We fit above-knee prostheses for active adults and need our own knee joint to go between our sockets and shin tubes.
We want a polycentric knee with pneumatic swing control, so that wearers can walk at changing speeds.

1. Volume: about 1,000 knees a year.
2. Wearers weigh up to 125 kg.
3. Strength to ISO 10328 for that weight. Take the forefoot walking load as 1,450 N, on a line that passes 72 mm in front of the knee centre and leans back 1 in 9 as it rises, for 3 million cycles.
4. The straight knee must stay straight while the wearer stands on it, with no lock to work.
5. It must bend at least 120 degrees for sitting and kneeling. Fully bent, it must bear half the wearer's weight applied 200 mm from the knee.
6. With hand keys, a prosthetist must be able to set four things: resistance to bending, resistance to straightening, help with straightening, and the straight position. The first two must be set separately, with the wearer in the leg.
7. Below, it takes our round shin tube, 30 mm outside with a 2 mm wall. The tube must come out and go back with hand keys.
8. Above, it ends in the industry's male pyramid for a four-screw receiver. On fitting, the pyramid must turn to any angle and shift at least 1.5 mm each way, fore and aft and sideways.
9. Straight, it may be at most 240 mm high over the pyramid, 90 mm from front to back and 65 mm wide.
10. Mass at most 1 kg.
11. It is worn all day in sweat, dust and rain, but not for bathing. There must be nothing to charge.

The designer's answer:

**Three loads that size the knee**

I measure x forward from the shin axis and z up from the lowest face, and I take the upper front pivot as the knee centre. Standing puts 125 × 9.81 = 1,230 N down through the pyramid. Forefoot walking puts 1,450 N on its leaning line, 3 million times. Kneeling puts 613 N × 0.2 m = 123 N m on the fully bent knee. Walking decides fatigue and kneeling decides the strength of the heels. The static loads of ISO 10328 come on top (point 3).

**Where the four pivots go**

Two front links, 68.5 mm between pivots, and one rear link of 60.3 mm join the head to the body. Their lines cross 117 mm above and 31 mm behind the knee centre. The pyramid's axis runs 50 mm ahead of that crossing, so standing presses the knee straight with 1,230 N × 50 mm = 61 N m.

I also consider a rear link standing upright over its lower pivot. The crossing drops to 47 mm above the knee centre, and the same weight holds with only 38 N m. The leaning link wins, at the price that the wearer must unload the knee before it bends.

**Stopping it straight**

Near straight, the head turns 3.1 times as fast against the rear link as against the shin. A stop between head and rear link therefore sees a third of the knee's moment. The forefoot line passes 89 mm from the crossing: 1,450 N × 89 mm = 129 N m, or 42 N m at the stop. With 16 mm of lever that is 2.6 kN. A stop straight from head to shin would take 8.1 kN at the same lever.

The stop is a polyurethane bumper, 19 mm across, snapped into the head of an M8 × 1 level screw. On 275 mm² it carries 4.5 MPa in standing and 9.5 MPa at the forefoot load. That is high for polyurethane, so a cup confines more than half its height, and I treat it as a wearing piece. How many steps it lasts must be tested before I can say when to renew it. The screw moves 1.5 mm in all, which sets the straight position over about 1.7 degrees.

**A rear link pulled at every step**

At the forefoot load the front links are pushed with 133 N m / 29.4 mm = 4.5 kN together, and the rear link is pulled with 3.1 kN at its foot. Its upper axle carries that and the bumper's force, 5.4 kN. Each of the four link pivots runs on two full-complement needle bearings, 8 × 12 × 8 mm, rated 6.7 kN static each, so the pair on that axle has 13.4 kN against 5.4.

A cross hole for a set screw would weaken the upper eyes where they are pulled hardest. That axle is a plain hardened pin, pressed into both eyes. The lower axle slips in and is held by a set screw on a flat at its middle. The front axles are stepped 8.6, 8 and 7.4 mm, so their bearing tracks pass the right link untouched.

**Kneeling on it**

At 135 degrees two polyurethane pads in the head meet the rear link. Three degrees later a heel inside each front link lands on the saddle between the body's ears. I estimate 12 kN on the two heels together. Front links 7.5 mm thick would see 460 MPa, against a yield of 503 MPa for 7075-T6. That is thin, and a link strained here can crack and drop the wearer later. Both front links are therefore 10 mm thick, which brings the stress to about 460 × 7.5 / 10 = 345 MPa. This must still be tested. The axles' heads sit deeper in the thicker links, so the axles grow no longer and bend no more.

**An air cylinder inside the shin**

Hung behind the clamp, a cylinder of 30 mm bore with 3 mm walls would make the knee 106 mm deep, against the 90 allowed. On the shin axis it costs height, which we have.

I expect up to 12 bar in a hard swing, still to be measured: 1.2 MPa × 707 mm² = 850 N. A 25 mm bore would need 17 bar for that force, above the 16 bar of the chosen seals. The assist spring under the piston gives 58 N with the knee straight and 115 N bent, so the rod sees about 960 N.

A straight connecting rod would run into the upper rear axle, so it is hooked round the axle's back. It is 450 HB steel. The piston rod is hardened, ground and chromed.

The liner is 6061, hard anodised and honed. It is bonded in, because a press fit would squeeze the bore.

**One valve for each direction**

A single needle would meter both directions alike. Two galleries in the body's rear rib each hold a needle, a seat and a light ball check, facing opposite ways. A 0.5 mm jacket round the liner leads air to the lower chamber, so no seal crosses a port. The air stays inside the body; there are no hoses or cables.

**The two ends**

The pyramid is pressed into a hardened dome, whose 72 teeth bite into the head's platform. An M10 bolt at 18 N m pulls with about 9 kN. At the teeth's 22 mm that resists 198 N m of tipping, against 75 N m from the forefoot load.

The shin tube sits in a slit socket, 31.7 mm deep. A ring with two M6 screws closes the body's skirt and the socket onto it.

**Making a thousand a year**

Head, body, links and clamp ring are milled from 7075-T6 and anodised. A casting would suit larger numbers, but common cast alloys yield at about two thirds of the strength the heels need. Milling asks for open pockets with rounded corners, and the rear ears' roots get 2 mm for fatigue. The valve galleries are straight drillings from the top of the rib, and their cross drillings are plugged from outside.

Axles, dome, pyramid, liner, piston and socket are turned. Bearings, seals, bushes, pins and most screws are bought.

**Assembly and service**

Bearings, valves and liner go into the body first, then gland, rod and piston, then clamp ring and socket. The rear link, connecting rod, head and front links follow, then the assist spring in its housing. The cylinder is tried for leaks through the lowest port, which is plugged last; the adapter is bolted on at the end.

The bumper is prised out with the knee bent. The piston is reached from below.

**Check against the brief**

1. 1,000 a year: met, with no piece that needs a large series.
2. 125 kg: met for static bearing load in walking, 5.4 kN, and in kneeling, 123 N m / 20 mm = 6.1 kN, against 13.4 kN; the structure awaits test 3.
3. ISO 10328: to be tested. The root of the clamped skirt is the weakest place in fatigue. With a 1.8 mm wall I estimate the equivalent of 250 MPa from zero, against about 260 allowed. A break there drops the wearer and fatigue scatters by more than that 4%, so the wall is 2.4 mm, thickened outward, and the clamp ring fits round it. The section modulus rises from 1,730 to 2,350 mm³, which brings the stress to about 184 MPa. The standard's static proof and ultimate loads are well above 1,450 N; links, axles, bearings and skirt have still to be worked out for them.
4. Standing without a lock: met with the weight along the pyramid's axis, 61 N m. Weight on the heel holds only if its line passes ahead of the crossing; that is to be worked out first, then tried on wearers.
5. Bending: met, 135 degrees. Kneeling load: to be tested, since the 345 MPa above is an estimate.
6. Settings: met. Both valves open at the top of the rib and take a 2.5 mm key. The level screw needs the knee bent, and the assist screw needs the shin tube out. The assist changes the spring by only about 5 N either way; if wearers find that too little, its screw needs more travel.
7. Tube: met, 30.05 mm bore and two hex screws.
8. Pyramid: met, any angle and 2 mm each way.
9. Size: met, 216 × 79 × 63 mm.
10. Mass: met, 900 g.
11. Nothing to charge: met. Sweat, dust and rain: to be tested, since the needle bearings have only grease and washers to protect them. If those fail, the pivots need seals.

With the assist turned up, its spring reaches about 840 MPa in shear (8 × 120 × 16 / (π × 1.8³)). I therefore order it shot peened and preset. A supplier for both has still to be found.

design.py (build123d, millimetres) builds the pieces and their assembly, and ends with product, the parts list, where each made piece names the folder of its shop programs. Part 1 of 2:

FILE: design.py
"""Four-bar prosthetic knee with pneumatic swing control. x is forward, z is up, the shin tube's axis is x = y = 0."""

import cmath
import math
from collections import namedtuple

from build123d import *


Eye = namedtuple("Eye", "x z r")  # a circle that an outline wraps round; hollow if r is negative


def between(p, q):
    return (q[0] - p[0], q[1] - p[1])


def toward(p, length, degrees):
    return (p[0] + length * math.cos(math.radians(degrees)), p[1] + length * math.sin(math.radians(degrees)))


def heading(p, q):
    return math.degrees(math.atan2(q[1] - p[1], q[0] - p[0]))


# ---- Linkage: pivots (x, z) with the knee straight
PIVOT_A = (-2.5, 181)  # upper front: the knee centre
PIVOT_B = (-21, 173.3)  # upper rear
PIVOT_C = (-15, 113.3)  # lower rear
PIVOT_D = (15, 114.8)  # lower front
PIN_E = (-25.2, 183.8)  # connecting rod on the head
PIN_F = (0, 136.5)  # connecting rod on the piston rod
FLEXION = 135  # head against shin, where the flexion bumpers touch
OVERTRAVEL = 3  # the bumpers give this much, then the heels of the front links land on the body
LUG_ROOM = 7  # the head's lugs clear the rear link's bridge this far past the bumpers' touch


def linkage(flexion):
    """Degrees by which the front and rear links have leant back at that flexion."""
    cross = toward((0, 0), math.dist(PIVOT_A, PIVOT_B), heading(PIVOT_A, PIVOT_B) + flexion)
    centre = between(cross, PIVOT_C)
    front, rear, base = math.dist(PIVOT_D, PIVOT_A), math.dist(PIVOT_C, PIVOT_B), math.dist(PIVOT_D, centre)
    lean = heading(PIVOT_D, centre) % 360 - math.degrees(math.acos((front**2 + base**2 - rear**2) / (2 * front * base)))
    return lean - heading(PIVOT_D, PIVOT_A), heading(centre, toward(PIVOT_D, front, lean)) - heading(PIVOT_C, PIVOT_B)


KNEE_SWING = FLEXION - linkage(FLEXION)[0]  # head against front links, 126
REAR_SWING, CLEAR_SWING = [bent - linkage(bent)[1] for bent in (FLEXION, FLEXION + LUG_ROOM)]  # head against rear link, 161 and 166
HEEL_LEAN = linkage(FLEXION + OVERTRAVEL)[0]  # front links against the body, 10

# ---- Widths, from the middle plane
HALF = 21  # outer faces of head and body
FORK_HALF = 12.6  # inner faces of the cheeks and ears
WASHER_T, WASHER_D, WASHER_BORE, SIDE_PLAY = 0.5, 14.5, 8.3, 0.1  # grades of 0.4, 0.5 and 0.6 are picked to set each pivot's play
GAP = WASHER_T + SIDE_PLAY
WASHER_SUNK, WASHER_RECESS_D = 0.3, WASHER_D + 0.1  # grease keeps the washers in the rear link's recesses as it goes into its forks
REAR_HALF = FORK_HALF - GAP + WASHER_SUNK  # outer faces of the rear link
PRESS = 0.03  # interference of the pressed pieces
LEAD_IN = 0.3  # chamfer at bores and shaft ends
CHIP_ROOM = 0.3  # under a broached key socket

# ---- Axles and bearings
AXLE_D = 8
BEARING_D, BEARING_L, BEARING_SUNK = 12, 8, 0.2  # full-complement drawn cup HN0808, 6.7 kN static
BEARING_SEAT = BEARING_D - 0.03  # R7, as a drawn cup wants in aluminium
ROLLER_D, ROLLERS, CUP_WALL = 1.5, 19, 0.5
AXLE_HEAD_D, AXLE_HEAD_T, AXLE_KEY, AXLE_KEY_DEPTH = 12.2, 2.8, 2.5, 1.6
AXLE_STEP_D, AXLE_SPIGOT_D = AXLE_D + 2 * LEAD_IN, AXLE_D - 2 * LEAD_IN  # press seats of the right and left links; the left one stops on the shoulder
AXLE_THREAD, AXLE_SCREW_L, AXLE_TAP_DEPTH, AXLE_DRILL, AXLE_DRILL_DEPTH = 5, 8, 10, 4.2, 12.5
AXLE_RELIEF_D, AXLE_RELIEF_L = 3.8, 1.6  # under the screw's head
REAR_AXLE_L = 2 * (HALF - BEARING_SUNK)
UPPER_LEAD, UPPER_LEAD_L = 0.2, 0.6  # axle B is a plain pin, pressed through both eyes of the rear link
FLAT_L, FLAT_DEPTH = 3.4, 0.5  # for the set screw, in the middle of axle C, where the link's foot carries least
DRIVER_SLOT_W, DRIVER_SLOT_DEPTH, DRIVER_SLOT_R = 1, 0.9, 6  # in the left end, parallel to the flat, to turn it under its screw
GRUB_D, GRUB_L, GRUB_DRILL = 3, 4, 2.5
BRASS_D, BRASS_OUT, BRASS_IN, BRASS_EDGE = 1.4, 0.7, 0.8, 0.1  # tip of the lock screws, which spares the thread it presses on
PIN_D, PIN_L, PIN_LEAD = 3, 12, 0.5  # hardened dowels
PIN_SEAT = PIN_D - 0.02

# ---- Front links, about A
LINK_T, LINK_ROUND = 10, 1.5  # thickness, for a kneeling wearer's weight on the heels
LINK_Y = HALF + GAP
LINK_D = between(PIVOT_A, PIVOT_D)
LINK_OUTLINE = [Eye(0, 0, 9.6), (7.3, -19.3, 16.5), (-7, -51, 3), Eye(*LINK_D, 9.5), (21, -43, 72), (22.9, -10.5, 43)]
LINK_HOLES = [(12.4, -25.6, 4.2), (10.6, -36.6, 7.2), (8.9, -50.8, 11)]  # x, z, diameter
RECESS_D, RECESS_DEPTH, RECESS_EDGE = 12.4, 5.9, 0.8
LINK_WEB = LINK_T - RECESS_DEPTH
HEEL_T, HEEL_X, HEEL_CORNER, HEEL_ROOT = 6, 1, 1.5, 1  # inside the link's rear corner: it takes a kneeling wearer's weight to the saddle between the body's ears
HEEL_FULL, HEEL_TOP, HEEL_BLEND = -50, -35, 10  # it runs out upward in a ramp
HEEL_BACK, HEEL_LOW, HEEL_RIM = -12, -59, 2  # the link's inner edge has no chamfer beside it
HEEL_SIDE = [(HEEL_LOW, -HEEL_T), (HEEL_FULL, -HEEL_T), (HEEL_TOP, 0, HEEL_BLEND), (HEEL_TOP + HEEL_RIM, 0), (HEEL_TOP + HEEL_RIM, LEAD_IN), (HEEL_LOW, LEAD_IN)]  # along the link, across
LABEL_D, LABEL_T = 12, 0.2
FRONT_AXLE_L = 2 * (LINK_Y + LINK_WEB)
FRONT_SHANK = [(AXLE_SPIGOT_D, -FRONT_AXLE_L + LEAD_IN), (AXLE_SPIGOT_D, LINK_WEB - LEAD_IN - FRONT_AXLE_L), (AXLE_D, LINK_WEB - FRONT_AXLE_L), (AXLE_D, -LINK_WEB),
               (AXLE_STEP_D, LEAD_IN - LINK_WEB), (AXLE_STEP_D, 0)]  # diameter, z

# ---- Head, about A
HEAD_B, HEAD_E = between(PIVOT_A, PIVOT_B), between(PIVOT_A, PIN_E)
HEAD_TOP, CHEEK_R, HEAD_ROUND = 13.3, 11.7, 1.2
UNDER_SLOPE, CHEEK_SLOPE = 20, 32.5  # underside and top edge of the cheeks
PLATFORM_X, PLATFORM_R, PLATFORM_ROUND = 20.2, 28.8, 1.5
BOWL = [(0, -9), (HALF - 3, -0.4), (PLATFORM_R, 5.4, 7), (PLATFORM_R, HEAD_TOP, PLATFORM_ROUND), (0, HEAD_TOP)]  # r, z
RELIEF = [(-10, -12), (36.8, -12), (3.8, 11.4, 12), (-10, 11.4)]  # room for the front links under the platform
CREST = [(0, -8), (0, HEAD_TOP), (-10.2, HEAD_TOP, 12), (-27.3, 5.5, 2.5), (-29, -8)]  # carries pin E, a step behind the cheeks' faces
CREST_HALF = 19.5
LUG_HALF, ROD_SLOT_HALF, ROD_SLOT_X = 6.5, 3.2, -16.5
STOP_SLOPE, STOP_FACE = -18, 4.6  # the face between the cheeks that the extension stop works on: slope, and distance from B
PIN_NOTCH_D = 3.6
ADAPTER_X = 18.8  # as set for the wearer: it slides 2 each way from the platform's centre
BOLT_D, BOLT_L, BOLT_HEAD_D, BOLT_SEAT = 10, 16, 16, 7.2
BOLT_FLUTES, BOLT_FLUTE_D, BOLT_FLUTE_L = 56, 0.5, 8.2  # knurl of its head
BOLT_WASHER_D, BOLT_WASHER_BORE, BOLT_WASHER_T = 21, 10.4, 4  # hardened, and thick enough to bridge the hole
BOLT_POCKET_D, BOLT_POCKET_RUN = 25.3, 2.6
BOLT_HOLE_D, STEM_HOLE_D, STEM_HOLE_DEPTH = 14.2, 18.2, 3  # room to slide

# ---- Adapter, from the platform up: the prosthetic industry's male pyramid for a four-screw receiver
DOME_D, DOME_RIM, DOME_FOOT, DOME_SPHERE, DOME_H = 49, 4.3, (18, 5.7), 25.5, 11.2
DOME_CENTRE = DOME_FOOT[1] - math.sqrt(DOME_SPHERE**2 - DOME_FOOT[0] ** 2)
DOME_TOP_R = math.sqrt(DOME_SPHERE**2 - (DOME_H - DOME_CENTRE) ** 2)
DOME_BORE, STEM_BELOW, COLLAR_Z, COLLAR_D, COLLAR_PLAY = 14, 2.6, 8, 17, 0.1  # stem
STEM_D = DOME_BORE + 0.04  # pressed in, so that the dome holds the pyramid against turning
TEETH, TEETH_IN, TEETH_OUT, TOOTH_DEPTH = 72, 21.5, 23, 0.92  # the dome stands on a ring of hard teeth, which bite into the platform
DOME_HOLLOW, DOME_RIM_LIFT = 1, 0.15  # inside and outside the teeth
ADAPTER_SLIDE = (STEM_HOLE_D - STEM_D) / 2
PYRAMID_D, PYRAMID_TOP, PYRAMID_WAIST, PYRAMID_FULL, PYRAMID_ROUND = 19.4, 21.4, 14, 17.3, 1.8  # a narrow land is left down each corner
PYRAMID_AF, FLANK, FLANK_L, FLANK_ROOT = 16.4, 15, 9.7, 2
PYRAMID_TURN = 45  # as set for the wearer
PYRAMID_TAP, PYRAMID_DRILL, PYRAMID_DRILL_DEPTH = 10.8, 8.5, 13.1  # flat-bottomed: it ends in the collar, and the neck stays solid

# ---- Rear link, about B
REAR_C = between(PIVOT_B, PIVOT_C)
REAR_TOP_R, REAR_FOOT_R, REAR_EDGE = 9.5, 8.4, 0.4
EYE_SEAT_D, FOOT_SEAT_D = AXLE_D - 0.025, AXLE_D + 0.02  # the eyes are pulled at every step, so they grip their axle (S7) and have no cross hole
BACK_SLOPE, BACK_FLAT = -57, 13.4  # the flat behind the upper eyes, which meets the flexion bumpers
BACK_END = toward(toward((0, 0), REAR_TOP_R, BACK_SLOPE - 90), BACK_FLAT, BACK_SLOPE)
BRIDGE_TOP = -1.5  # from B, square to the stop face
BRIDGE_LINE = toward((0, 0), BRIDGE_TOP, STOP_SLOPE + 90)
REAR_OUTLINE = [Eye(0, 0, REAR_TOP_R), (*BACK_END, 8), (1.6, -34.6, 85), Eye(*REAR_C, REAR_FOOT_R), (17.3, -48.5, 10), (14, -37.5, 10), (17.7, -29.2, 10), (18.8, -10.8, 2),
                (*toward(BRIDGE_LINE, 17.2, STOP_SLOPE), 1), (*toward(BRIDGE_LINE, REAR_TOP_R + 0.6, STOP_SLOPE), 3.2)]
SLOT_SLOPE = STOP_SLOPE + CLEAR_SWING - 180  # the bridge's underside, which the head's lugs swing up to
SLOT_HALF, SLOT_CORNER, BOSS_R = 7, 5.2, 6.6
SLOT_END = BOSS_R - math.dist(PIVOT_B, PIVOT_C) * math.sin(math.radians(SLOT_SLOPE - heading(PIVOT_B, PIVOT_C)))  # from B, square to the slot
BRIDGE_UNDER, BRIDGE_NOSE, BRIDGE_FLAT = STOP_FACE, 5, 18

# ---- Stops, about B
PAD_SLOPE = BACK_SLOPE - REAR_SWING + 180  # floors of the head's slots for the rear link
PAD_FROM, PAD_L, PAD_W, PAD_T, PAD_CORNER = 4.4, 7, 5.4, 2.5, 2.4  # flexion bumpers, along those floors
LINK_SLOT_FLOOR, PAD_SEAT_FROM, PAD_SEAT_CORNER = REAR_TOP_R + 0.7, PAD_FROM - 0.1, 2.6
EYE_SLOT_END = 8  # the slots end just ahead of the eyes, and leave the stop face its full width
LEVEL_AT, LEVEL_D, LEVEL_PITCH, LEVEL_L, LEVEL_SINK_D = 16, 8, 1, 8.5, 10  # level screw, along the stop face
LEVEL_HEAD_D, LEVEL_HEAD_T, LEVEL_CUP, LEVEL_KEY, LEVEL_ROOT, LEVEL_RUN_OUT = 21.4, 4.1, 2, 2.5, 0.8, 1.5  # the shank is full size up to its head
LEVEL_EDGE, LEVEL_NOOK_D, LEVEL_NOOK_ROOT = 1.2, LEVEL_HEAD_D + 0.6, 1.5  # its head turns in a nook between the rear link's eyes
BUMPER_D, BUMPER_BORE, BUMPER_T, BUMPER_GRIP = 18.8, 3.2, 3.5, 0.2  # 95 Shore A; the cup confines it for more than half its height, and the rim never bears
BEAD_D, BEAD_H, BEAD_LEAD, BEAD_LEAD_L = BUMPER_D + 1, 1.1, 0.4, 0.6  # its bead snaps into a groove at the cup's floor; it is prised out for renewal
LEVEL_Z = STOP_FACE - BUMPER_T + LEVEL_CUP - LEVEL_HEAD_T  # underside of its head
LEVEL_LOCK = -5.5  # the lock screw comes from the left
LEVEL_PLACE = Rot(0, -STOP_SLOPE, 0) * Pos(LEVEL_AT, 0, 0)
LEVEL_LOCK_PLACE = LEVEL_PLACE * Pos(0, 0, LEVEL_LOCK) * Rot(-90, 0, 0)

# ---- Connecting rod, about E
CONROD_B, CONROD_F = between(PIN_E, PIVOT_B), between(PIN_E, PIN_F)
CONROD_T, CONROD_EYE, BUSH_D = 6, 3.8, 4.5
HOOK_IN, HOOK_OUT, HOOK_END = 5.4, 11.4, (1.6, -23.3, 20)  # round the back of axle B
CONROD_OUTLINE = [Eye(0, 0, CONROD_EYE), Eye(*CONROD_B, HOOK_OUT), HOOK_END, Eye(*CONROD_F, CONROD_EYE), Eye(*CONROD_B, -HOOK_IN)]
BUSH_PLAY = 0.03  # of the wrapped bushes, once pressed in

# ---- Body
BARREL_D, FLANGE_D, FLANGE_Z, FLANGE_TOP, FLANGE_ROUND, BLEND, BODY_ROUND = 39, 44.2, 30.3, 33.3, 1, 3.2, 0.8
REAR_EAR_R, FRONT_EAR_R = 11.6, 11.2
RIB_R, RIB_KNEE, RIB_FOOT = 30, 75.2, 33
RIB_HALF, RIB_FLARE, RIB_CORNER, RIB_BLEND = 7.8, 10, 3, 10  # width
SCALLOP, SCALLOP_R = (-27.5, 101.7), 4.4  # in the rib's flanks, at the mouths of the valves
SPINE_HALF = 0.9  # side rib, before its blends
YOKE = [(-SPINE_HALF, FLANGE_Z), (SPINE_HALF, FLANGE_Z), (SPINE_HALF, 93.8, 18), (13.2, PIVOT_D[1] - FRONT_EAR_R, 5), Eye(*PIVOT_D, FRONT_EAR_R), (PIVOT_D[0] + FRONT_EAR_R, 140), (-36, 140),
        Eye(*PIVOT_C, REAR_EAR_R), (-SPINE_HALF, 97.3, 17)]
BODY_SIDE = [(-40, 0), (23, 0), (23, 104), Eye(*PIVOT_D, FRONT_EAR_R), (-2, 122.3, 40), Eye(*PIVOT_C, REAR_EAR_R), (-22.3, 102.1, 3.2), (-40, 92.8)]
POCKET_Z, POCKET_X, POCKET_CORNER, POCKET_ROOT = 103, 8, 3.2, 2  # between the ears; the rear ones are pulled at every step, so their roots are rounded
SKIRT_D, SKIRT_Z, SKIRT_GAP, SKIRT_GAP_CORNER, SKIRT_ROOT = 38.8, 5.2, 16, 4, 2  # the gap has a rounded end below the root, which is a closed ring
SKIRT_BORE, SKIRT_BORE_TOP, SEAL_LEAD = 34, 30.6, 30  # the socket's O-ring passes the gap untouched, and a cone of 30 degrees leads it in
JACKET_D, JACKET_TOP = 33, 70.8  # air runs down round the liner and under its foot, so no seal crosses a port
LINER_D, LINER_TOP = 32, 84.2
CROWN_D, CROWN_TOP = 31, 87.5  # above the liner, where the upper ports open
GLAND_D, GLAND_SEAT, GLAND_LEAD, GLAND_THREAD, GLAND_PITCH = 26, 93, 0.6, 15, 1
WELL_D, WELL_Z, DRAIN_D = 15.5, 99, 2.5  # the rod's fork dips into the well, which drains forward
DRAIN_Z = WELL_Z + DRAIN_D / 2 - 0.1

# ---- Valves: depths run down each gallery from its mouth
VALVE_X, VALVE_Y, VALVE_Z, VALVE_TILT = -25.9, 3.8, 99, 7.7
VALVE_THREAD, VALVE_PITCH, VALVE_TAP, VALVE_CORE, VALVE_CORE_DEPTH = 6, 0.5, 6.8, 5.5, 7.8  # the needle's O-ring passes the crests untouched
VALVE_BORE, VALVE_BORE_DEPTH, SEAT_D, SEAT_DEPTH, CHAMBER_D, CHAMBER_DEPTH, GALLERY_D, GALLERY_DEPTH = 5, 15, 4.8, 19.2, 4.5, 27.5, 3.3, 30.7
NEEDLE_SUNK, NEEDLE_THREAD_L, NEEDLE_LAND_D, NEEDLE_LAND_END, NEEDLE_KEY = 1, 4.5, 4.88, 10.5, 2.5
NEEDLE_SEAL, NEEDLE_SEAL_AT, NEEDLE_GROOVE = (3.3, 1), 9, 1.3
NEEDLE_NECK_D, NEEDLE_TIP_D, NEEDLE_CONE, NEEDLE_L = 2, 1, 2, 14.4
SEAT_L, SEAT_BORE, SEAT_MOUTH, SEAT_CONE = 4, 1.5, GALLERY_D, 60
NEEDLE_OPEN = SEAT_DEPTH - SEAT_L - (NEEDLE_SUNK + NEEDLE_L - NEEDLE_CONE / 2)  # off its seat, as preset
BALL_D, CHECK_LIFT = 4, 0.8
CHECK_WIRE, CHECK_OD, CHECK_COILS, CHECK_FREE, CHECK_FITTED = 0.22, 3.7, 14, 6.9, 6.3  # 0.02 N: the balls lift at 0.025 bar
PORT_D, UPPER_PORT, LOWER_PORT, TEST_PORT = 1.8, 85.5, 69.3, 42  # the cylinder is tried for leaks through the lowest one, which is plugged last
PLUG_SEAT, PLUG_D, PLUG_L, PLUG_LEAD = 2, 2.02, 2, 0.15
UPPER_PLUG_X, LOWER_PLUG_X, TEST_PLUG_X = -29.6, -28, -22.2
POINT = math.tan(math.radians(31))  # a drill point's height for each mm of radius
BALL_SINK = math.sqrt(BALL_D**2 - GALLERY_D**2) / 2
FLEXION_BALL = CHAMBER_DEPTH + POINT * (CHAMBER_D - GALLERY_D) / 2 - BALL_SINK  # opens upward
EXTENSION_BALL = SEAT_DEPTH + BALL_SINK  # opens downward

# ---- Cylinder: bore, rod, lip seals and O-rings are put together with PTFE grease
SLIP = 0.05  # play of spigots, off the shaft
BORE_D, LINER_Z, LINER_LEAD, LINER_LEAD_L = 30, 38.6, 0.5, 1.9
HARD_COAT, HONING = 0.05, 0.01  # on the bore's wall; half of the coat grows inward
LINER_BORE = BORE_D + HARD_COAT - 2 * HONING  # as turned: anodised and then honed, it is 30 H8
LINER_PLAY, LINER_COLLAR_H = 0.04, 1  # it is bonded, not pressed, so the bore keeps its size; a collar centres its foot in the jacket
LINER_NOTCH_W, LINER_NOTCH_H = 6, 1.7  # the tube socket shuts the liner in, and the air passes through two notches in its foot
RING_GROOVE = 2.5  # for O-rings of 2 mm cord, which stand still and are squeezed 15%
BORE_SEAL, BORE_ROOT = (29.5, 2), 29.6  # on the tube socket
ROD_SIZE, ROD_D, ROD_FOOT, ROD_LEAD, ROD_LEAD_L = 8, 7.96, 79, 0.45, 1.3  # chrome brings the rod to 8 f7
ROD_TAP, ROD_DRILL, ROD_DRILL_DEPTH = 9, 4.2, 11.5
CLEVIS_D, CLEVIS_CONE, CLEVIS_FULL, CLEVIS_TOP, CLEVIS_ROUND, CLEVIS_SLOT, CLEVIS_FLOOR, CLEVIS_ROOT = 13.2, -5.6, -2.6, 4.5, 2, 6.4, -4.3, 0.5  # from F
GLAND_Z, GLAND_TOP, GLAND_HOLE, GLAND_RELIEF_D, GLAND_RELIEF_L = 84.8, 99.5, 8.4, 13.5, 1.5
GLAND_SEAL, GLAND_ROOT, GLAND_SEAL_Z = (22.5, 2), 22.6, 90.4
SPANNER_D, SPANNER_R, SPANNER_DEPTH = 3, 8.6, 2.5  # holes for a pin spanner
ROD_SEAL_D, ROD_SEAL_H, ROD_SEAL_Z = 12, 2.5, 85.7
GUIDE_D, GUIDE_L, GUIDE_Z = 10, 8, 88.5
WIPER_D, WIPER_H, WIPER_Z = 12, 3, GUIDE_Z + GUIDE_L
WIPER_GROOVE, WIPER_MOUTH = 2, 10.4  # the wiper's heel snaps in under a lip of the gland, which the guide still passes
PISTON_D, PISTON_Z, PISTON_TOP = 29.6, 70.2, 83.2
PISTON_SEAL_ID, PISTON_SEAL_H, PISTON_SEAL_Z, PISTON_GROOVE = 22, 2.8, 80.2, 3
PISTON_SCREW, PISTON_SCREW_L, PISTON_HOLE, PISTON_BOSS_D, PISTON_BOSS_Z, PISTON_WEB, SPRING_BORE = 5, 10, 5.5, 12.4, 76.5, 81, 18.5
BAND_D, BAND_ROOT, BAND_Z, BAND_H, BAND_GROOVE, BAND_GAP = 29.92, 27, 71.4, 4, 4.15, 1

# ---- Tube socket, for the 30 mm prosthetic shin tube
TUBE_BORE, TUBE_SEAT, SOCKET_TOP, SOCKET_SEAL_Z = 30.05, 31.7, 38.5, 35.3
LIP_D, LIP_FOOT_D, LIP_EDGE = 38, 32, 1
SOCKET_SLIT, SOCKET_SLIT_TOP = 5, 29.5
RING_D, RING_LUG_X, RING_LUG_HALF, RING_CORNER, RING_SLIT, RING_EDGE, RING_ROUND = 44.2, -24.3, 16.6, 2, 2, 0.5, 1.5
RING_H, RING_MOUTH = FLANGE_Z - SKIRT_Z - 0.2, 1.6  # the mouth clears the skirt's root
CLAMP_X, CLAMP_PITCH, CLAMP_D, CLAMP_L, CLAMP_DRILL, CLAMP_CLEAR, CLAMP_SEAT, CLAMP_POCKET = -19.1, 12, 6, 35, 5, 6.4, 16.3, 10.5
CLAMP_RELIEF = 8  # the clearance holes run this far past the middle, where the bore cuts the threads open
LOCK_WASHER_D, LOCK_WASHER_T = 9.9, 1.6  # DIN 7980
CLAMP_ZS = [SKIRT_Z + RING_H / 2 + k * CLAMP_PITCH / 2 for k in (1, -1)]
NOTCH_R = 3.15  # the clamp screws key skirt and socket together; in the skirt both lie in one long notch
SKIRT_GAP_TOP = CLAMP_ZS[0] + NOTCH_R

# ---- Extension assist
BARREL_THREAD, BARREL_PITCH, BARREL_SEAL, BARREL_PORT_D, BARREL_PORT_L = 22, 1, (20.5, 1.5), 23, 2
HOUSING_Z, HOUSING_D, HOUSING_COLLAR_D, HOUSING_COLLAR_T, HOUSING_FLOOR, HOUSING_AF, HOUSING_FLAT_L = 0.3, 22, 24.6, 3, 7.5, 19, 5
ASSIST_D, ASSIST_L, ASSIST_PITCH, ASSIST_DRILL = 12, 10, 1.75, 10.2
LOCK_Z, LOCK_TILT = 5, 35  # the lock screw points out of the socket's mouth, so a key reaches it however the housing stops
LOCK_PAST = 2  # its thread runs on through that of the assist screw
ASSIST_LOCK_PLACE = Pos(-ASSIST_D / 2, 0, LOCK_Z) * Rot(0, -90 - LOCK_TILT, 0)
PERCH_Z = HOUSING_Z + ASSIST_L
PERCH_D, PERCH_T, PERCH_PIN_D, PERCH_PIN_L, PERCH_LEAD, PERCH_SEAL, PERCH_GROOVE = SPRING_BORE - 0.15, 3.6, 13.6, 10, 1.5, (16, 1.5), 2
SPRING_WIRE, SPRING_OD, SPRING_COILS, SPRING_FREE = 1.8, 17.8, 14, 98.5  # 58 N with the knee straight, 115 N bent; the wire is shot peened and preset
SPRING_FITTED = PISTON_WEB - PERCH_Z - PERCH_T

ON_FLOOR = (Align.CENTER, Align.CENTER, Align.MIN)
HANGING = (Align.CENTER, Align.CENTER, Align.MAX)


def outline(corners):
    """A face of lines and arcs, anticlockwise: (x, z) is a sharp corner, (x, z, r) a rounded one, an Eye a circle to wrap."""
    spots = [(complex(*c[:2]), c.r if isinstance(c, Eye) else 0) for c in corners]
    ways = [(q - p) / abs(q - p) * cmath.exp(-1j * math.asin((s - r) / abs(q - p))) for (p, r), (q, s) in zip(spots, spots[1:] + spots[:1])]
    bends = []
    for corner, (centre, r), way_in, way_out in zip(corners, spots, ways[-1:] + ways, ways):
        turn = cmath.phase(way_out / way_in)
        if r:
            turn %= math.copysign(math.tau, r)
        elif len(corner) == 3:
            r = math.copysign(corner[2], turn)
            centre += way_in * r * (1j - math.tan(turn / 2))
        bends.append([centre - 1j * way_in * r * cmath.exp(1j * turn * k) for k in (0, 0.5, 1)])
    edges = []
    for bend, following in zip(bends, bends[1:] + bends[:1]):
        start, middle, end, onward = [(p.real, p.imag) for p in (*bend, following[0])]
        if math.dist(start, end) > 1e-6:
            edges.append(Edge.make_three_point_arc(start, middle, end))
        if math.dist(end, onward) > 1e-6:
            edges.append(Edge.make_line(end, onward))
    return Face(Wire(edges))


def side_view(corners):
    return Plane.XZ * outline(corners)


def round_stock(d, z0, z1, mode=Mode.ADD):
    with Locations((0, 0, z0)):
        Cylinder(d / 2, z1 - z0, align=ON_FLOOR, mode=mode)


def bore(d, z0, z1):
    round_stock(d, z0, z1, Mode.SUBTRACT)


def groove(root, z, width):
    revolve(side_view([(root / 2, z - width / 2), (root, z - width / 2), (root, z + width / 2), (root / 2, z + width / 2)]), Axis.Z, mode=Mode.SUBTRACT)


def drilled(d, depth):
    """A hole with its drill point, down from z = 0."""
    return Solid.revolve(side_view([(0, -depth - POINT * d / 2), (d / 2, -depth), (d / 2, 0), (0, 0)]), 360, Axis.Z)


def hexagon(across):
    return outline([toward((0, 0), across / math.sqrt(3), 60 * k) for k in range(6)])


def hex_socket(key, depth, pilot=True):
    """A hexagon down from z = 0; a broached one has its pilot hole and chip room."""
    socket = Solid.extrude(hexagon(key), (0, 0, -depth))
    return socket + drilled(key, depth + CHIP_ROOM) if pilot else socket


def rims(part, *spots):
    """The circular edges about z at each (diameter, z)."""
    return [e for e in part.edges().filter_by(GeomType.CIRCLE) for d, z in spots if abs(e.radius - d / 2) < 1e-4 and (e.arc_center - Vector(0, 0, z)).length < 1e-4]


def cross_bores(centres, d, half):
    """Bores from side to side, with a lead-in at both faces."""
    for x, z in centres:
        with Locations(Plane.XZ * Pos(x, z)):
            Cylinder(d / 2, 2 * half, mode=Mode.SUBTRACT)
            with Locations(Pos(0, 0, half), Pos(0, 0, -half) * Rot(180, 0, 0)):
                Cone(d / 2, d / 2 + LEAD_IN, LEAD_IN, align=HANGING, mode=Mode.SUBTRACT)


def facing(x, z, degrees, y=0):
    """A place whose z points that way in the side view; its y stays the knee's."""
    return Pos(x, y, z) * Rot(0, 90 - degrees, 0)


def gallery(side, depth=0):
    return facing(VALVE_X, VALVE_Z, 90 + VALVE_TILT, side * VALVE_Y) * Pos(0, 0, -depth)


def gallery_x(z):
    return VALVE_X + (VALVE_Z - z) * math.tan(math.radians(VALVE_TILT))


def clamp_notches():
    with Locations(*[Plane.XZ * Pos(CLAMP_X, z) for z in CLAMP_ZS]):
        Cylinder(NOTCH_R, SKIRT_D, mode=Mode.SUBTRACT)


def make_body():
    with BuildPart() as profile:
        extrude(side_view(BODY_SIDE), amount=HALF, both=True)
        fillet([e for e in profile.edges().filter_by(Axis.Y, reverse=True) if e.center().Z > GLAND_SEAT - 1], BODY_ROUND)
    with BuildPart() as pocket:  # between the ears
        extrude(Plane.XY.offset(POCKET_Z) * outline([(-40, -FORK_HALF), (POCKET_X, -FORK_HALF, POCKET_CORNER), (POCKET_X, FORK_HALF, POCKET_CORNER), (-40, FORK_HALF)]), amount=30)
        fillet(pocket.edges().group_by(Axis.Z)[0].sort_by(Axis.X)[1:], POCKET_ROOT)
    with BuildPart() as body:
        with BuildSketch(Plane.XY.offset(FLANGE_Z + 1)) as plan:  # barrel and valve rib
            Circle(BARREL_D / 2)
            flared = RIB_HALF + RIB_R * math.tan(math.radians(RIB_FLARE))
            Polygon((0, flared), (-2 * RIB_R, 2 * RIB_HALF - flared), (-2 * RIB_R, flared - 2 * RIB_HALF), (0, -flared), align=None)
            Circle(RIB_R, mode=Mode.INTERSECT)
            corners = plan.vertices().filter_by(lambda v: abs(v.Y) > 1).sort_by(Axis.X)
            fillet(corners[2:], RIB_BLEND)
            fillet(plan.vertices().filter_by(lambda v: abs(v.Y) > 1).sort_by(Axis.X)[:2], RIB_CORNER)
        extrude(amount=PIVOT_C[1] + REAR_EAR_R - FLANGE_Z)
        foot = BARREL_D / 2 + 0.1
        revolve(side_view([(0, 0), (foot, 0), (foot, RIB_FOOT), (RIB_R, RIB_KNEE, 40), (RIB_R, 140), (0, 140)]), Axis.Z, mode=Mode.INTERSECT)  # the rib fades into the barrel
        yoke = extrude(side_view(YOKE), amount=RIB_R, both=True, mode=Mode.PRIVATE)  # ears and side ribs
        seams = new_edges(body.part, yoke, combined=body.part + yoke)
        add(yoke)
        fillet([e for e in body.edges() if e.center().Z > FLANGE_TOP and any((e.center() - s.center()).length < 1e-4 for s in seams)], BLEND)
        add(profile.part, mode=Mode.INTERSECT)
        with BuildSketch(Plane.XZ) as flange:  # and skirt
            Polygon((0, SKIRT_Z), (SKIRT_D / 2, SKIRT_Z), (SKIRT_D / 2, FLANGE_Z), (FLANGE_D / 2, FLANGE_Z), (FLANGE_D / 2, FLANGE_TOP + BLEND), (0, FLANGE_TOP + BLEND), align=None)
            with Locations((BARREL_D / 2 + BLEND - 0.02, FLANGE_TOP + BLEND)):
                Circle(BLEND, mode=Mode.SUBTRACT)
            fillet(flange.vertices().group_by(Axis.X)[-1].sort_by(Axis.Y)[-1], FLANGE_ROUND)
        revolve(axis=Axis.Z)
        fillet(rims(body, (SKIRT_D, FLANGE_Z)), SKIRT_ROOT)
        for d, top in ((SKIRT_BORE, SKIRT_BORE_TOP), (JACKET_D, JACKET_TOP), (LINER_D, LINER_TOP), (CROWN_D, CROWN_TOP), (GLAND_D, GLAND_SEAT), (GLAND_THREAD, WELL_Z)):
            bore(d, SKIRT_Z, top)
        for wide, narrow, z, angle in ((SKIRT_BORE, JACKET_D, SKIRT_BORE_TOP, SEAL_LEAD), (JACKET_D, LINER_D, JACKET_TOP, 45)):
            with Locations((0, 0, z)):
                Cone(wide / 2, narrow / 2, (wide - narrow) / 2 / math.tan(math.radians(angle)), align=ON_FLOOR, mode=Mode.SUBTRACT)
        chamfer(rims(body, (SKIRT_BORE, SKIRT_Z), (SKIRT_D, SKIRT_Z)), LEAD_IN)
        chamfer(rims(body, (GLAND_D, CROWN_TOP), (GLAND_THREAD, GLAND_SEAT)), GLAND_LEAD)
        add(pocket.part, mode=Mode.SUBTRACT)
        bore(WELL_D, WELL_Z, POCKET_Z + POCKET_ROOT)
        with Locations(facing(WELL_D / 2 - 0.5, DRAIN_Z, 0)):
            Cylinder(DRAIN_D / 2, BARREL_D, align=ON_FLOOR, mode=Mode.SUBTRACT)
        cross_bores([PIVOT_C, PIVOT_D], BEARING_SEAT, HALF)
        with BuildSketch(Plane.YZ) as gap:  # lets the clamp close the skirt
            Rectangle(SKIRT_GAP, SKIRT_GAP_TOP, align=(Align.CENTER, Align.MIN))
            fillet(gap.vertices().group_by(Axis.Y)[-1], SKIRT_GAP_CORNER)
        extrude(amount=-RIB_R, mode=Mode.SUBTRACT)
        with BuildSketch(Plane.XZ):  # notch for both clamp screws
            with Locations((CLAMP_X, sum(CLAMP_ZS) / 2)):
                SlotCenterToCenter(CLAMP_PITCH, 2 * NOTCH_R, rotation=90)
        extrude(amount=SKIRT_D / 2, both=True, mode=Mode.SUBTRACT)
        for side in SIDES:  # flexion and extension galleries, each with a port into both chambers
            with Locations(outward(SCALLOP, side, VALVE_Y)):
                Cylinder(SCALLOP_R, HALF, align=ON_FLOOR, mode=Mode.SUBTRACT)
            with Locations(gallery(side)):
                add([drilled(VALVE_CORE, VALVE_CORE_DEPTH), drilled(VALVE_BORE, VALVE_BORE_DEPTH), drilled(CHAMBER_D, CHAMBER_DEPTH), drilled(GALLERY_D, GALLERY_DEPTH)], mode=Mode.SUBTRACT)
                Cylinder(SEAT_D / 2, SEAT_DEPTH, align=HANGING, mode=Mode.SUBTRACT)
                Cylinder(VALVE_THREAD / 2, 2 * VALVE_TAP, mode=Mode.SUBTRACT)
            with Locations(*[facing(gallery_x(z), z, 180, side * VALVE_Y) for z in (UPPER_PORT, LOWER_PORT)]):
                Cylinder(PORT_D / 2, BORE_D / 2, align=HANGING, mode=Mode.SUBTRACT)
                Cylinder(PLUG_SEAT / 2, RIB_R, align=ON_FLOOR, mode=Mode.SUBTRACT)
        with Locations(facing(0, TEST_PORT, 180)):
            Cylinder(PLUG_SEAT / 2, RIB_R, align=ON_FLOOR, mode=Mode.SUBTRACT)
    return body.part


def make_head():
    under, upper = toward(HEAD_B, CHEEK_R, UNDER_SLOPE - 90), toward(HEAD_B, CHEEK_R, CHEEK_SLOPE + 90)
    cheek = side_view([Eye(*HEAD_B, CHEEK_R), toward(under, 90, UNDER_SLOPE), toward(upper, 70, CHEEK_SLOPE)])
    with BuildPart() as platform:
        revolve(Pos(PLATFORM_X, 0, 0) * side_view(BOWL), Axis((PLATFORM_X, 0, 0), (0, 0, 1)))
        split(bisect_by=Plane(facing(*under, UNDER_SLOPE + 90)))
        for side in (-1, 1):
            extrude(Pos(0, side * HALF, 0) * side_view(RELIEF), amount=PLATFORM_R, dir=(0, side, 0), mode=Mode.SUBTRACT)
    with BuildPart() as crest:
        extrude(side_view(CREST), amount=CREST_HALF, both=True)
        fillet([e for e in crest.edges() if abs(e.center().Y) > 1 and e.center().X < -1 and e.center().Z > -7], 0.8)
    with BuildPart() as head:
        extrude(cheek, amount=HALF, both=True)
        extrude(outline([(-40, -HALF), Eye(PLATFORM_X, 0, HALF), (-40, HALF)]), amount=50, both=True, mode=Mode.INTERSECT)
        fillet([e for e in head.edges() if abs((e @ 0.3).Y) > 1 and (e @ 0.3).Z < HEAD_TOP and abs((e % 0.3).Y) < 0.99 and abs((e % 0.3).Z) < 0.999], HEAD_ROUND)
        split(bisect_by=Plane.XY.offset(HEAD_TOP), keep=Keep.BOTTOM)
        add(platform.part)
        add(crest.part)
        with Locations(facing(*HEAD_B, STOP_SLOPE + 90)):
            with Locations((0, 0, STOP_FACE)):
                Box(70, 2 * FORK_HALF, 25, align=HANGING, mode=Mode.SUBTRACT)  # room for the rear link
        with Locations((ROD_SLOT_X, 0, 0)):
            Box(30, 2 * ROD_SLOT_HALF, 40, align=(Align.MAX, Align.CENTER, Align.CENTER), mode=Mode.SUBTRACT)
        floors = facing(*HEAD_B, PAD_SLOPE + 90)
        for y0, y1 in ((LUG_HALF, FORK_HALF), (-FORK_HALF, -LUG_HALF)):  # slots for the rear link's eyes, and seats of the flexion bumpers
            eye_slot = outline([(-25, y0), (EYE_SLOT_END, y0, PAD_SEAT_CORNER), (EYE_SLOT_END, y1, PAD_SEAT_CORNER), (-25, y1)])
            extrude(floors * Pos(0, 0, LINK_SLOT_FLOOR) * eye_slot, amount=-30, mode=Mode.SUBTRACT)
            pad_seat = outline([(-25, y0), (-PAD_SEAT_FROM, y0, PAD_SEAT_CORNER), (-PAD_SEAT_FROM, y1, PAD_SEAT_CORNER), (-25, y1)])
            extrude(floors * Pos(0, 0, REAR_TOP_R) * pad_seat, amount=PAD_T, mode=Mode.SUBTRACT)
        cross_bores([(0, 0), HEAD_B], BEARING_SEAT, HALF)
        with Locations(Plane.XZ * Pos(*HEAD_E)):
            Cylinder(PIN_SEAT / 2, 2 * LUG_HALF, mode=Mode.SUBTRACT)
            with Locations((0, 0, -HALF), (0, 0, HALF)):
                Cylinder(PIN_NOTCH_D / 2, 2 * (HALF - FORK_HALF), mode=Mode.SUBTRACT)  # lets the pin and its drift in
        with Locations((PLATFORM_X, 0, 0)):
            bore(BOLT_HOLE_D, 0, HEAD_TOP)
            bore(STEM_HOLE_D, HEAD_TOP - STEM_HOLE_DEPTH, HEAD_TOP)
        with BuildSketch(Plane.XY.offset(BOLT_SEAT)):
            with Locations((PLATFORM_X + BOLT_POCKET_RUN / 2, 0)):
                SlotCenterToCenter(BOLT_POCKET_RUN, BOLT_POCKET_D)
        extrude(amount=-25, mode=Mode.SUBTRACT)
    return head.part


def heel_plan():
    """Its sole has the curve of the body's saddle."""
    with BuildSketch() as plan:
        add(outline([(HEEL_BACK, HEEL_LOW), (HEEL_X, HEEL_LOW), (HEEL_X, 0), (HEEL_BACK, 0)]))
        add(Pos(*LINK_D) * Rot(0, 0, -HEEL_LEAN) * Pos(-PIVOT_D[0], -PIVOT_D[1]) * outline(BODY_SIDE), mode=Mode.SUBTRACT)
        fillet(plan.vertices().group_by(Axis.X)[-1].sort_by(Axis.Y)[0], HEEL_CORNER)
    return plan.face()


def link_heel():
    """The flexion stop on a front link's inner face."""
    back, front = HEEL_BACK - HEEL_RIM, HEEL_X + HEEL_RIM
    with BuildPart() as heel:
        extrude(outline([(back, HEEL_LOW), (front, HEEL_LOW), (front, HEEL_RIM), (back, HEEL_RIM)]), amount=LEAD_IN)
        extrude(heel_plan(), amount=HEEL_T, dir=(0, 0, -1))
        fillet(heel.faces().filter_by(Plane.XY).sort_by(Axis.Z)[1].inner_wires()[0].edges(), HEEL_ROOT)
        extrude(Plane.YZ * outline(HEEL_SIDE), amount=-back, both=True, mode=Mode.INTERSECT)
        extrude(outline(LINK_OUTLINE), amount=HEEL_T, both=True, mode=Mode.INTERSECT)
    return heel.part


def front_link(seat):
    with BuildPart() as link:
        extrude(outline(LINK_OUTLINE), amount=LINK_T)
        fillet(link.edges().group_by(Axis.Z)[-1], LINK_ROUND)
        for x, z, d in LINK_HOLES:
            with Locations((x, z, LINK_T)):
                CounterSinkHole(d / 2, d / 2 + LEAD_IN, counter_sink_angle=90)
        with Locations((0, 0, LINK_T), (*LINK_D, LINK_T)):
            CounterBoreHole(seat / 2, RECESS_D / 2, RECESS_DEPTH)
        chamfer([e for e in link.edges().group_by(Axis.Z)[-1].filter_by(GeomType.CIRCLE) if abs(e.radius - RECESS_D / 2) < 1e-4], RECESS_EDGE)
        chamfer([e for e in link.edges().filter_by(GeomType.CIRCLE) if abs(e.radius - seat / 2) < 1e-4 and e.center().Z > LINK_WEB / 2], LEAD_IN)
        chamfer(link.edges().group_by(Axis.Z)[0], LEAD_IN)
        add(link_heel())
    return link.part


def make_right_link():
    return front_link(AXLE_STEP_D - PRESS)


def make_left_link():
    with BuildPart() as link:
        add(mirror(front_link(AXLE_SPIGOT_D - PRESS), Plane.XY, mode=Mode.PRIVATE))
    return link.part


def make_rear_link():
    along_slot = facing(0, 0, SLOT_SLOPE + 90)
    with BuildPart() as bridge:
        add(along_slot * Pos(BRIDGE_NOSE, 0, -BRIDGE_UNDER) * Solid.make_box(40, 30, 30, Plane((0, -15, 0))))
        split(bisect_by=Plane(facing(*BRIDGE_LINE, STOP_SLOPE + 90)), keep=Keep.BOTTOM)
    with BuildPart() as link:
        extrude(side_view(REAR_OUTLINE), amount=REAR_HALF, both=True)
        chamfer(link.edges().filter_by(Axis.Y, reverse=True), REAR_EDGE)
        window = outline([(-SLOT_HALF, SLOT_END, SLOT_CORNER), (SLOT_HALF, SLOT_END, SLOT_CORNER), (SLOT_HALF, -BRIDGE_UNDER, SLOT_CORNER), (-SLOT_HALF, -BRIDGE_UNDER, SLOT_CORNER)])
        extrude(along_slot * (Plane.YZ * window), amount=70, both=True, mode=Mode.SUBTRACT)  # the connecting rod and the piston rod's fork pass through
        landing = outline([(-20, -SLOT_HALF), (BRIDGE_FLAT, -SLOT_HALF, SLOT_CORNER), (BRIDGE_FLAT, SLOT_HALF, SLOT_CORNER), (-20, SLOT_HALF)])
        extrude(along_slot * Pos(0, 0, -BRIDGE_UNDER) * landing, amount=-SLOT_CORNER - 1, mode=Mode.SUBTRACT)  # room for the head's lugs
        add(along_slot * Solid.make_box(60, 2 * SLOT_HALF, 30, Plane((-20, -SLOT_HALF, -BRIDGE_UNDER))) - bridge.part, mode=Mode.SUBTRACT)
        with Locations(*[outward(pivot, side, REAR_HALF) for pivot in ((0, 0), REAR_C) for side in SIDES]):
            Cylinder(WASHER_RECESS_D / 2, WASHER_SUNK, align=HANGING, mode=Mode.SUBTRACT)
        cross_bores([(0, 0)], EYE_SEAT_D, REAR_HALF - WASHER_SUNK)
        cross_bores([REAR_C], FOOT_SEAT_D, REAR_HALF - WASHER_SUNK)
        with Locations(facing(*REAR_C, SLOT_SLOPE + 180)):
            Cylinder(GRUB_D / 2, 2 * REAR_TOP_R, align=ON_FLOOR, mode=Mode.SUBTRACT)
        with Locations(LEVEL_PLACE):
            Cylinder(LEVEL_D / 2, 16, align=HANGING, mode=Mode.SUBTRACT)
            with Locations((0, 0, BRIDGE_TOP)):
                Cone(0, LEVEL_SINK_D / 2, LEVEL_SINK_D / 2, align=HANGING, mode=Mode.SUBTRACT)  # takes the run-out of the screw's thread
        nook = side_view([(0, BRIDGE_TOP), (LEVEL_NOOK_D / 2, BRIDGE_TOP, LEVEL_NOOK_ROOT), (LEVEL_NOOK_D / 2, REAR_TOP_R), (0, REAR_TOP_R)])
        add(LEVEL_PLACE * Rot(0, 0, 90) * Solid.revolve(nook, 360, Axis.Z), mode=Mode.SUBTRACT)  # room for the screw's head
        with Locations(LEVEL_LOCK_PLACE):
            Cylinder(GRUB_D / 2, REAR_HALF, align=ON_FLOOR, mode=Mode.SUBTRACT)
    return link.part

def make_connecting_rod():
    with BuildPart() as rod:
        extrude(outline(CONROD_OUTLINE), amount=CONROD_T)
        with Locations((0, 0), CONROD_F):
            Hole(BUSH_D / 2)
        chamfer(rod.edges().filter_by(Axis.Z, reverse=True), LEAD_IN)
    return rod.part


def make_front_axle():
    with BuildPart() as axle:
        round_stock(AXLE_HEAD_D, 0, AXLE_HEAD_T)
        revolve(side_view([(0, -FRONT_AXLE_L), (AXLE_SPIGOT_D / 2 - LEAD_IN, -FRONT_AXLE_L), *[(d / 2, z) for d, z in FRONT_SHANK], (0, 0)]), Axis.Z)
        chamfer(rims(axle, (AXLE_HEAD_D, AXLE_HEAD_T)), LEAD_IN)
        add(Pos(0, 0, AXLE_HEAD_T) * hex_socket(AXLE_KEY, AXLE_KEY_DEPTH), mode=Mode.SUBTRACT)
        add(Pos(0, 0, -FRONT_AXLE_L) * Rot(180, 0, 0) * drilled(AXLE_DRILL, AXLE_DRILL_DEPTH), mode=Mode.SUBTRACT)
        bore(AXLE_THREAD, -FRONT_AXLE_L, -FRONT_AXLE_L + AXLE_TAP_DEPTH)
    return axle.part


def make_axle_screw():
    with BuildPart() as screw:
        round_stock(AXLE_HEAD_D, 0, AXLE_HEAD_T)
        round_stock(AXLE_RELIEF_D, -AXLE_RELIEF_L, 0)
        round_stock(AXLE_THREAD, -AXLE_SCREW_L, -AXLE_RELIEF_L)
        chamfer(rims(screw, (AXLE_HEAD_D, AXLE_HEAD_T)), LEAD_IN)
        chamfer(rims(screw, (AXLE_THREAD, -AXLE_SCREW_L)), 2 * LEAD_IN)
        add(Pos(0, 0, AXLE_HEAD_T) * hex_socket(AXLE_KEY, AXLE_KEY_DEPTH), mode=Mode.SUBTRACT)
    return screw.part


def make_upper_rear_axle():
    half, r = REAR_AXLE_L / 2, AXLE_D / 2
    with BuildPart() as axle:
        revolve(side_view([(0, -half), (r - UPPER_LEAD, -half), (r, UPPER_LEAD_L - half), (r, half - UPPER_LEAD_L), (r - UPPER_LEAD, half), (0, half)]), Axis.Z)
    return axle.part


def make_rear_axle():
    with BuildPart() as axle:
        Cylinder(AXLE_D / 2, REAR_AXLE_L)
        chamfer(axle.edges().filter_by(GeomType.CIRCLE), LEAD_IN)
        with Locations((AXLE_D / 2, 0, 0)):
            Box(2 * FLAT_DEPTH, AXLE_D, FLAT_L, mode=Mode.SUBTRACT)
        with Locations((0, 0, REAR_AXLE_L / 2 + DRIVER_SLOT_R - DRIVER_SLOT_DEPTH)):
            Cylinder(DRIVER_SLOT_R, DRIVER_SLOT_W, rotation=(0, 90, 0), mode=Mode.SUBTRACT)
    return axle.part


def make_thrust_washer():
    with BuildPart() as washer:
        round_stock(WASHER_D, 0, WASHER_T)
        Hole(WASHER_BORE / 2)
    return washer.part


def make_label():
    with BuildPart() as label:
        round_stock(LABEL_D, 0, LABEL_T)
    return label.part


def make_dome():
    with BuildPart() as dome:
        with BuildSketch(Plane.XZ) as section:
            with BuildLine():
                Polyline((DOME_TOP_R, DOME_H), (0, DOME_H), (0, DOME_HOLLOW), (TEETH_IN, DOME_HOLLOW), (TEETH_IN, 0), (TEETH_OUT, 0), (TEETH_OUT, DOME_RIM_LIFT), (DOME_D / 2, DOME_RIM_LIFT),
                         (DOME_D / 2, DOME_RIM - RING_EDGE), (DOME_D / 2 - RING_EDGE, DOME_RIM), DOME_FOOT)
                RadiusArc(DOME_FOOT, (DOME_TOP_R, DOME_H), -DOME_SPHERE)
            make_face()
        revolve(axis=Axis.Z)
        bore(DOME_BORE, 0, COLLAR_Z)
        bore(COLLAR_D + COLLAR_PLAY, COLLAR_Z, DOME_H)
        chamfer(rims(dome, (DOME_BORE, COLLAR_Z)), LEAD_IN)
        with BuildSketch(mode=Mode.PRIVATE) as mouth:
            SlotCenterPoint((TEETH_IN, 0), (TEETH_OUT, 0), 2 * TOOTH_DEPTH)
        vee = extrude(mouth.sketch, amount=TOOTH_DEPTH - 0.02, taper=45, mode=Mode.PRIVATE)
        with PolarLocations(0, TEETH):
            add(vee, mode=Mode.SUBTRACT)
    return dome.part


def flank_place(k):
    """The top edge of a flank: z is its normal, x runs down it."""
    return Rot(0, 0, 90 * k) * facing(PYRAMID_AF / 2, PYRAMID_TOP, -FLANK)


def make_pyramid():
    with BuildPart() as pyramid:
        revolve(side_view([(0, -STEM_BELOW), (STEM_D / 2, -STEM_BELOW), (STEM_D / 2, COLLAR_Z), (COLLAR_D / 2, COLLAR_Z), (COLLAR_D / 2, PYRAMID_WAIST), (PYRAMID_D / 2, PYRAMID_FULL),
                           (PYRAMID_D / 2, PYRAMID_TOP, PYRAMID_ROUND), (0, PYRAMID_TOP)]), Axis.Z)
        chamfer(rims(pyramid, (STEM_D, -STEM_BELOW)), LEAD_IN)
        for k in range(4):
            extrude(flank_place(k) * side_view([(-3, 0), (FLANK_L, 0, FLANK_ROOT), (FLANK_L, 6), (-3, 6)]), amount=PYRAMID_D, both=True, mode=Mode.SUBTRACT)
        bore(PYRAMID_DRILL, -STEM_BELOW, PYRAMID_DRILL_DEPTH - STEM_BELOW)
        bore(BOLT_D, -STEM_BELOW, PYRAMID_TAP - STEM_BELOW)
    return pyramid.part


def make_adapter_washer():
    with BuildPart() as washer:
        round_stock(BOLT_WASHER_D, 0, BOLT_WASHER_T)
        Hole(BOLT_WASHER_BORE / 2)
        chamfer(rims(washer, (BOLT_WASHER_D, BOLT_WASHER_T), (BOLT_WASHER_BORE, BOLT_WASHER_T)), RING_EDGE)
    return washer.part


def make_level_screw():
    with BuildPart() as screw:
        round_stock(LEVEL_HEAD_D, 0, LEVEL_HEAD_T)
        round_stock(LEVEL_D, -LEVEL_L, 0)
        chamfer(rims(screw, (LEVEL_D, 0)), LEVEL_ROOT)
        chamfer(rims(screw, (LEVEL_D, -LEVEL_L)), 2 * LEAD_IN)
        chamfer(rims(screw, (LEVEL_HEAD_D, 0)), LEVEL_EDGE)
        bore(BUMPER_D, LEVEL_HEAD_T - LEVEL_CUP, LEVEL_HEAD_T)
        bore(BEAD_D, LEVEL_HEAD_T - LEVEL_CUP, LEVEL_HEAD_T - LEVEL_CUP + BEAD_H)
        chamfer(rims(screw, (BUMPER_D, LEVEL_HEAD_T)), LEAD_IN)
        add(Pos(0, 0, LEVEL_HEAD_T - LEVEL_CUP) * hex_socket(LEVEL_KEY, LEVEL_KEY), mode=Mode.SUBTRACT)
    return screw.part


def make_extension_bumper():
    with BuildPart() as bumper:
        bead, r = BEAD_D / 2, (BUMPER_D + BUMPER_GRIP) / 2
        revolve(side_view([(0, 0), (bead - BEAD_LEAD, 0), (bead, BEAD_LEAD_L), (bead, BEAD_H), (r, BEAD_H), (r, BUMPER_T), (0, BUMPER_T)]), Axis.Z)
        Hole(BUMPER_BORE / 2)  # the key reaches the level screw through it
    return bumper.part


def make_flexion_bumper():
    with BuildPart() as pad:
        with BuildSketch():
            RectangleRounded(PAD_L, PAD_W, PAD_CORNER)
        extrude(amount=PAD_T)
    return pad.part


def make_piston_rod():
    foot = ROD_FOOT - PIN_F[1]
    with BuildPart() as rod:
        revolve(side_view([(0, foot), (ROD_D / 2 - ROD_LEAD, foot), (ROD_D / 2, foot + ROD_LEAD_L), (ROD_D / 2, CLEVIS_CONE), (CLEVIS_D / 2, CLEVIS_FULL),
                           (CLEVIS_D / 2, CLEVIS_TOP, CLEVIS_ROUND), (0, CLEVIS_TOP)]), Axis.Z)
        Box(2 * CLEVIS_D, PIN_L, -3 * foot, mode=Mode.INTERSECT)
        half = CLEVIS_SLOT / 2
        extrude(Plane.YZ * outline([(-half, CLEVIS_FLOOR, CLEVIS_ROOT), (half, CLEVIS_FLOOR, CLEVIS_ROOT), (half, CLEVIS_D), (-half, CLEVIS_D)]), amount=CLEVIS_D, both=True, mode=Mode.SUBTRACT)
        Cylinder(PIN_SEAT / 2, CLEVIS_D, rotation=(90, 0, 0), mode=Mode.SUBTRACT)
        add(Pos(0, 0, foot) * Rot(180, 0, 0) * drilled(ROD_DRILL, ROD_DRILL_DEPTH), mode=Mode.SUBTRACT)
        bore(PISTON_SCREW, foot, foot + ROD_TAP)
    return rod.part


def make_liner():
    with BuildPart() as liner:
        top, r, collar = LINER_TOP - LINER_Z, (LINER_D - LINER_PLAY) / 2, (JACKET_D - SLIP) / 2
        revolve(side_view([(LINER_BORE / 2 + LINER_LEAD, 0), (collar, 0), (collar, LINER_COLLAR_H), (r, LINER_COLLAR_H + collar - r), (r, top), (LINER_BORE / 2, top), (LINER_BORE / 2, LINER_LEAD_L)]), Axis.Z)
        chamfer(rims(liner, (2 * r, top)), 0.2)
        Box(2 * LINER_D, LINER_NOTCH_W, 2 * LINER_NOTCH_H, mode=Mode.SUBTRACT)
    return liner.part


def make_piston():
    with BuildPart() as piston:
        top, web = PISTON_TOP - PISTON_Z, PISTON_WEB - PISTON_Z
        round_stock(PISTON_D, 0, top)
        chamfer(piston.edges().filter_by(GeomType.CIRCLE), LEAD_IN)
        groove(PISTON_SEAL_ID, PISTON_SEAL_Z - PISTON_Z, PISTON_GROOVE)
        groove(BAND_ROOT, BAND_Z + BAND_H / 2 - PISTON_Z, BAND_GROOVE)
        bore(SPRING_BORE, 0, web)
        round_stock(PISTON_BOSS_D, PISTON_BOSS_Z - PISTON_Z, web)
        bore(ROD_SIZE + SLIP, ROD_FOOT - PISTON_Z, top)
        Hole(PISTON_HOLE / 2)
        chamfer(rims(piston, (SPRING_BORE, 0), (ROD_SIZE + SLIP, top)), LEAD_IN)
    return piston.part


def make_guide_band():
    with BuildPart() as band:
        round_stock(BAND_D, 0, BAND_H)
        Hole(BAND_ROOT / 2)
        Box(BAND_D, BAND_GAP, 3 * BAND_H, align=(Align.MIN, Align.CENTER, Align.CENTER), mode=Mode.SUBTRACT)  # split, to spring into its groove
    return band.part


def make_gland():
    shoulder, top = GLAND_SEAT - GLAND_Z, GLAND_TOP - GLAND_Z
    with BuildPart() as gland:
        round_stock(GLAND_D - SLIP, 0, shoulder)
        chamfer(gland.edges().filter_by(GeomType.CIRCLE), LEAD_IN)
        round_stock(GLAND_RELIEF_D, shoulder, top)
        round_stock(GLAND_THREAD, shoulder + GLAND_RELIEF_L, top)
        groove(GLAND_ROOT, GLAND_SEAL_Z - GLAND_Z, RING_GROOVE)
        Hole(GLAND_HOLE / 2)
        bore(ROD_SEAL_D, ROD_SEAL_Z - GLAND_Z, GUIDE_Z - GLAND_Z)
        bore(GUIDE_D, GUIDE_Z - GLAND_Z, top)
        bore(WIPER_MOUTH, WIPER_Z - GLAND_Z, top)
        bore(WIPER_D, WIPER_Z - GLAND_Z, WIPER_Z - GLAND_Z + WIPER_GROOVE)
        chamfer(rims(gland, (GUIDE_D, WIPER_Z - GLAND_Z), (WIPER_MOUTH, top)), LEAD_IN)
        chamfer(rims(gland, (GLAND_THREAD, top)), 2 * LEAD_IN)
        with Locations(*[Pos(side * SPANNER_R, 0, 0) * TURNED_OVER for side in SIDES]):
            add(drilled(SPANNER_D, SPANNER_DEPTH), mode=Mode.SUBTRACT)
    return gland.part


def make_tube_socket():
    with BuildPart() as socket:
        sleeve, spigot = (SKIRT_BORE - SLIP) / 2, (JACKET_D - SLIP) / 2
        revolve(side_view([(0, 0), (LIP_FOOT_D / 2, 0), (LIP_D / 2, SKIRT_Z - LIP_EDGE), (LIP_D / 2, SKIRT_Z), (sleeve, SKIRT_Z), (sleeve, FLANGE_Z), (spigot, FLANGE_Z + sleeve - spigot),
                           (spigot, SOCKET_TOP), (0, SOCKET_TOP)]), Axis.Z)
        groove(BORE_ROOT, SOCKET_SEAL_Z, RING_GROOVE)
        bore(TUBE_BORE, 0, TUBE_SEAT)
        bore(BARREL_PORT_D, TUBE_SEAT, TUBE_SEAT + BARREL_PORT_L)
        Hole(BARREL_THREAD / 2)
        chamfer(rims(socket, (TUBE_BORE, 0), (BARREL_PORT_D, TUBE_SEAT), (2 * spigot, SOCKET_TOP)), LEAD_IN)
        with BuildSketch(Plane.YZ):
            SlotOverall(2 * SOCKET_SLIT_TOP, SOCKET_SLIT, rotation=90)
        extrude(amount=-LIP_D, mode=Mode.SUBTRACT)
        clamp_notches()
    return socket.part


RING_OUTLINE = [Eye(0, 0, RING_D / 2), (RING_LUG_X, RING_LUG_HALF, RING_CORNER), (RING_LUG_X, -RING_LUG_HALF, RING_CORNER)]


def make_clamp_ring():
    with BuildPart() as ring:
        extrude(outline(RING_OUTLINE), amount=RING_H)
        chamfer(ring.edges().group_by(Axis.Z)[-1], RING_EDGE)
        fillet(ring.edges().group_by(Axis.Z)[0], RING_ROUND)
        Hole((SKIRT_D + SLIP) / 2)
        chamfer(rims(ring, (SKIRT_D + SLIP, 0)), LEAD_IN)
        chamfer(rims(ring, (SKIRT_D + SLIP, RING_H)), RING_MOUTH)
        Box(RING_D, RING_SLIT, 3 * RING_H, align=(Align.MAX, Align.CENTER, Align.CENTER), mode=Mode.SUBTRACT)
        with Locations(*[Plane.XZ * Pos(CLAMP_X, z - SKIRT_Z) for z in CLAMP_ZS]):
            Cylinder(CLAMP_D / 2, RING_D, align=ON_FLOOR, mode=Mode.SUBTRACT)
            add(up(CLAMP_RELIEF - RING_D) * TURNED_OVER * drilled(CLAMP_CLEAR, RING_D), mode=Mode.SUBTRACT)
            with Locations((0, 0, -CLAMP_SEAT)):
                Cylinder(CLAMP_POCKET / 2, RING_D, align=HANGING, mode=Mode.SUBTRACT)  # seats of the screw heads
    return ring.part


def make_spring_housing():
    with BuildPart() as housing:
        round_stock(HOUSING_D, HOUSING_Z, TUBE_SEAT)
        round_stock(HOUSING_COLLAR_D, TUBE_SEAT - HOUSING_COLLAR_T, TUBE_SEAT)
        round_stock(BARREL_SEAL[0], TUBE_SEAT, TUBE_SEAT + BARREL_PORT_L)
        round_stock(BARREL_THREAD, TUBE_SEAT + BARREL_PORT_L, SOCKET_TOP)
        bore(SPRING_BORE, HOUSING_FLOOR, SOCKET_TOP)
        Hole(ASSIST_D / 2)
        chamfer(rims(housing, (BARREL_THREAD, SOCKET_TOP)), 2 * LEAD_IN)
        chamfer(rims(housing, (SPRING_BORE, SOCKET_TOP), (HOUSING_D, HOUSING_Z)), LEAD_IN)
        extrude(Pos(0, 0, HOUSING_Z) * (hexagon(2 * HOUSING_AF) - hexagon(HOUSING_AF)), amount=HOUSING_FLAT_L, dir=(0, 0, 1), mode=Mode.SUBTRACT)  # for a socket spanner
        with Locations(ASSIST_LOCK_PLACE * up(-LOCK_PAST)):
            Cylinder(GRUB_D / 2, HOUSING_D, align=ON_FLOOR, mode=Mode.SUBTRACT)
    return housing.part
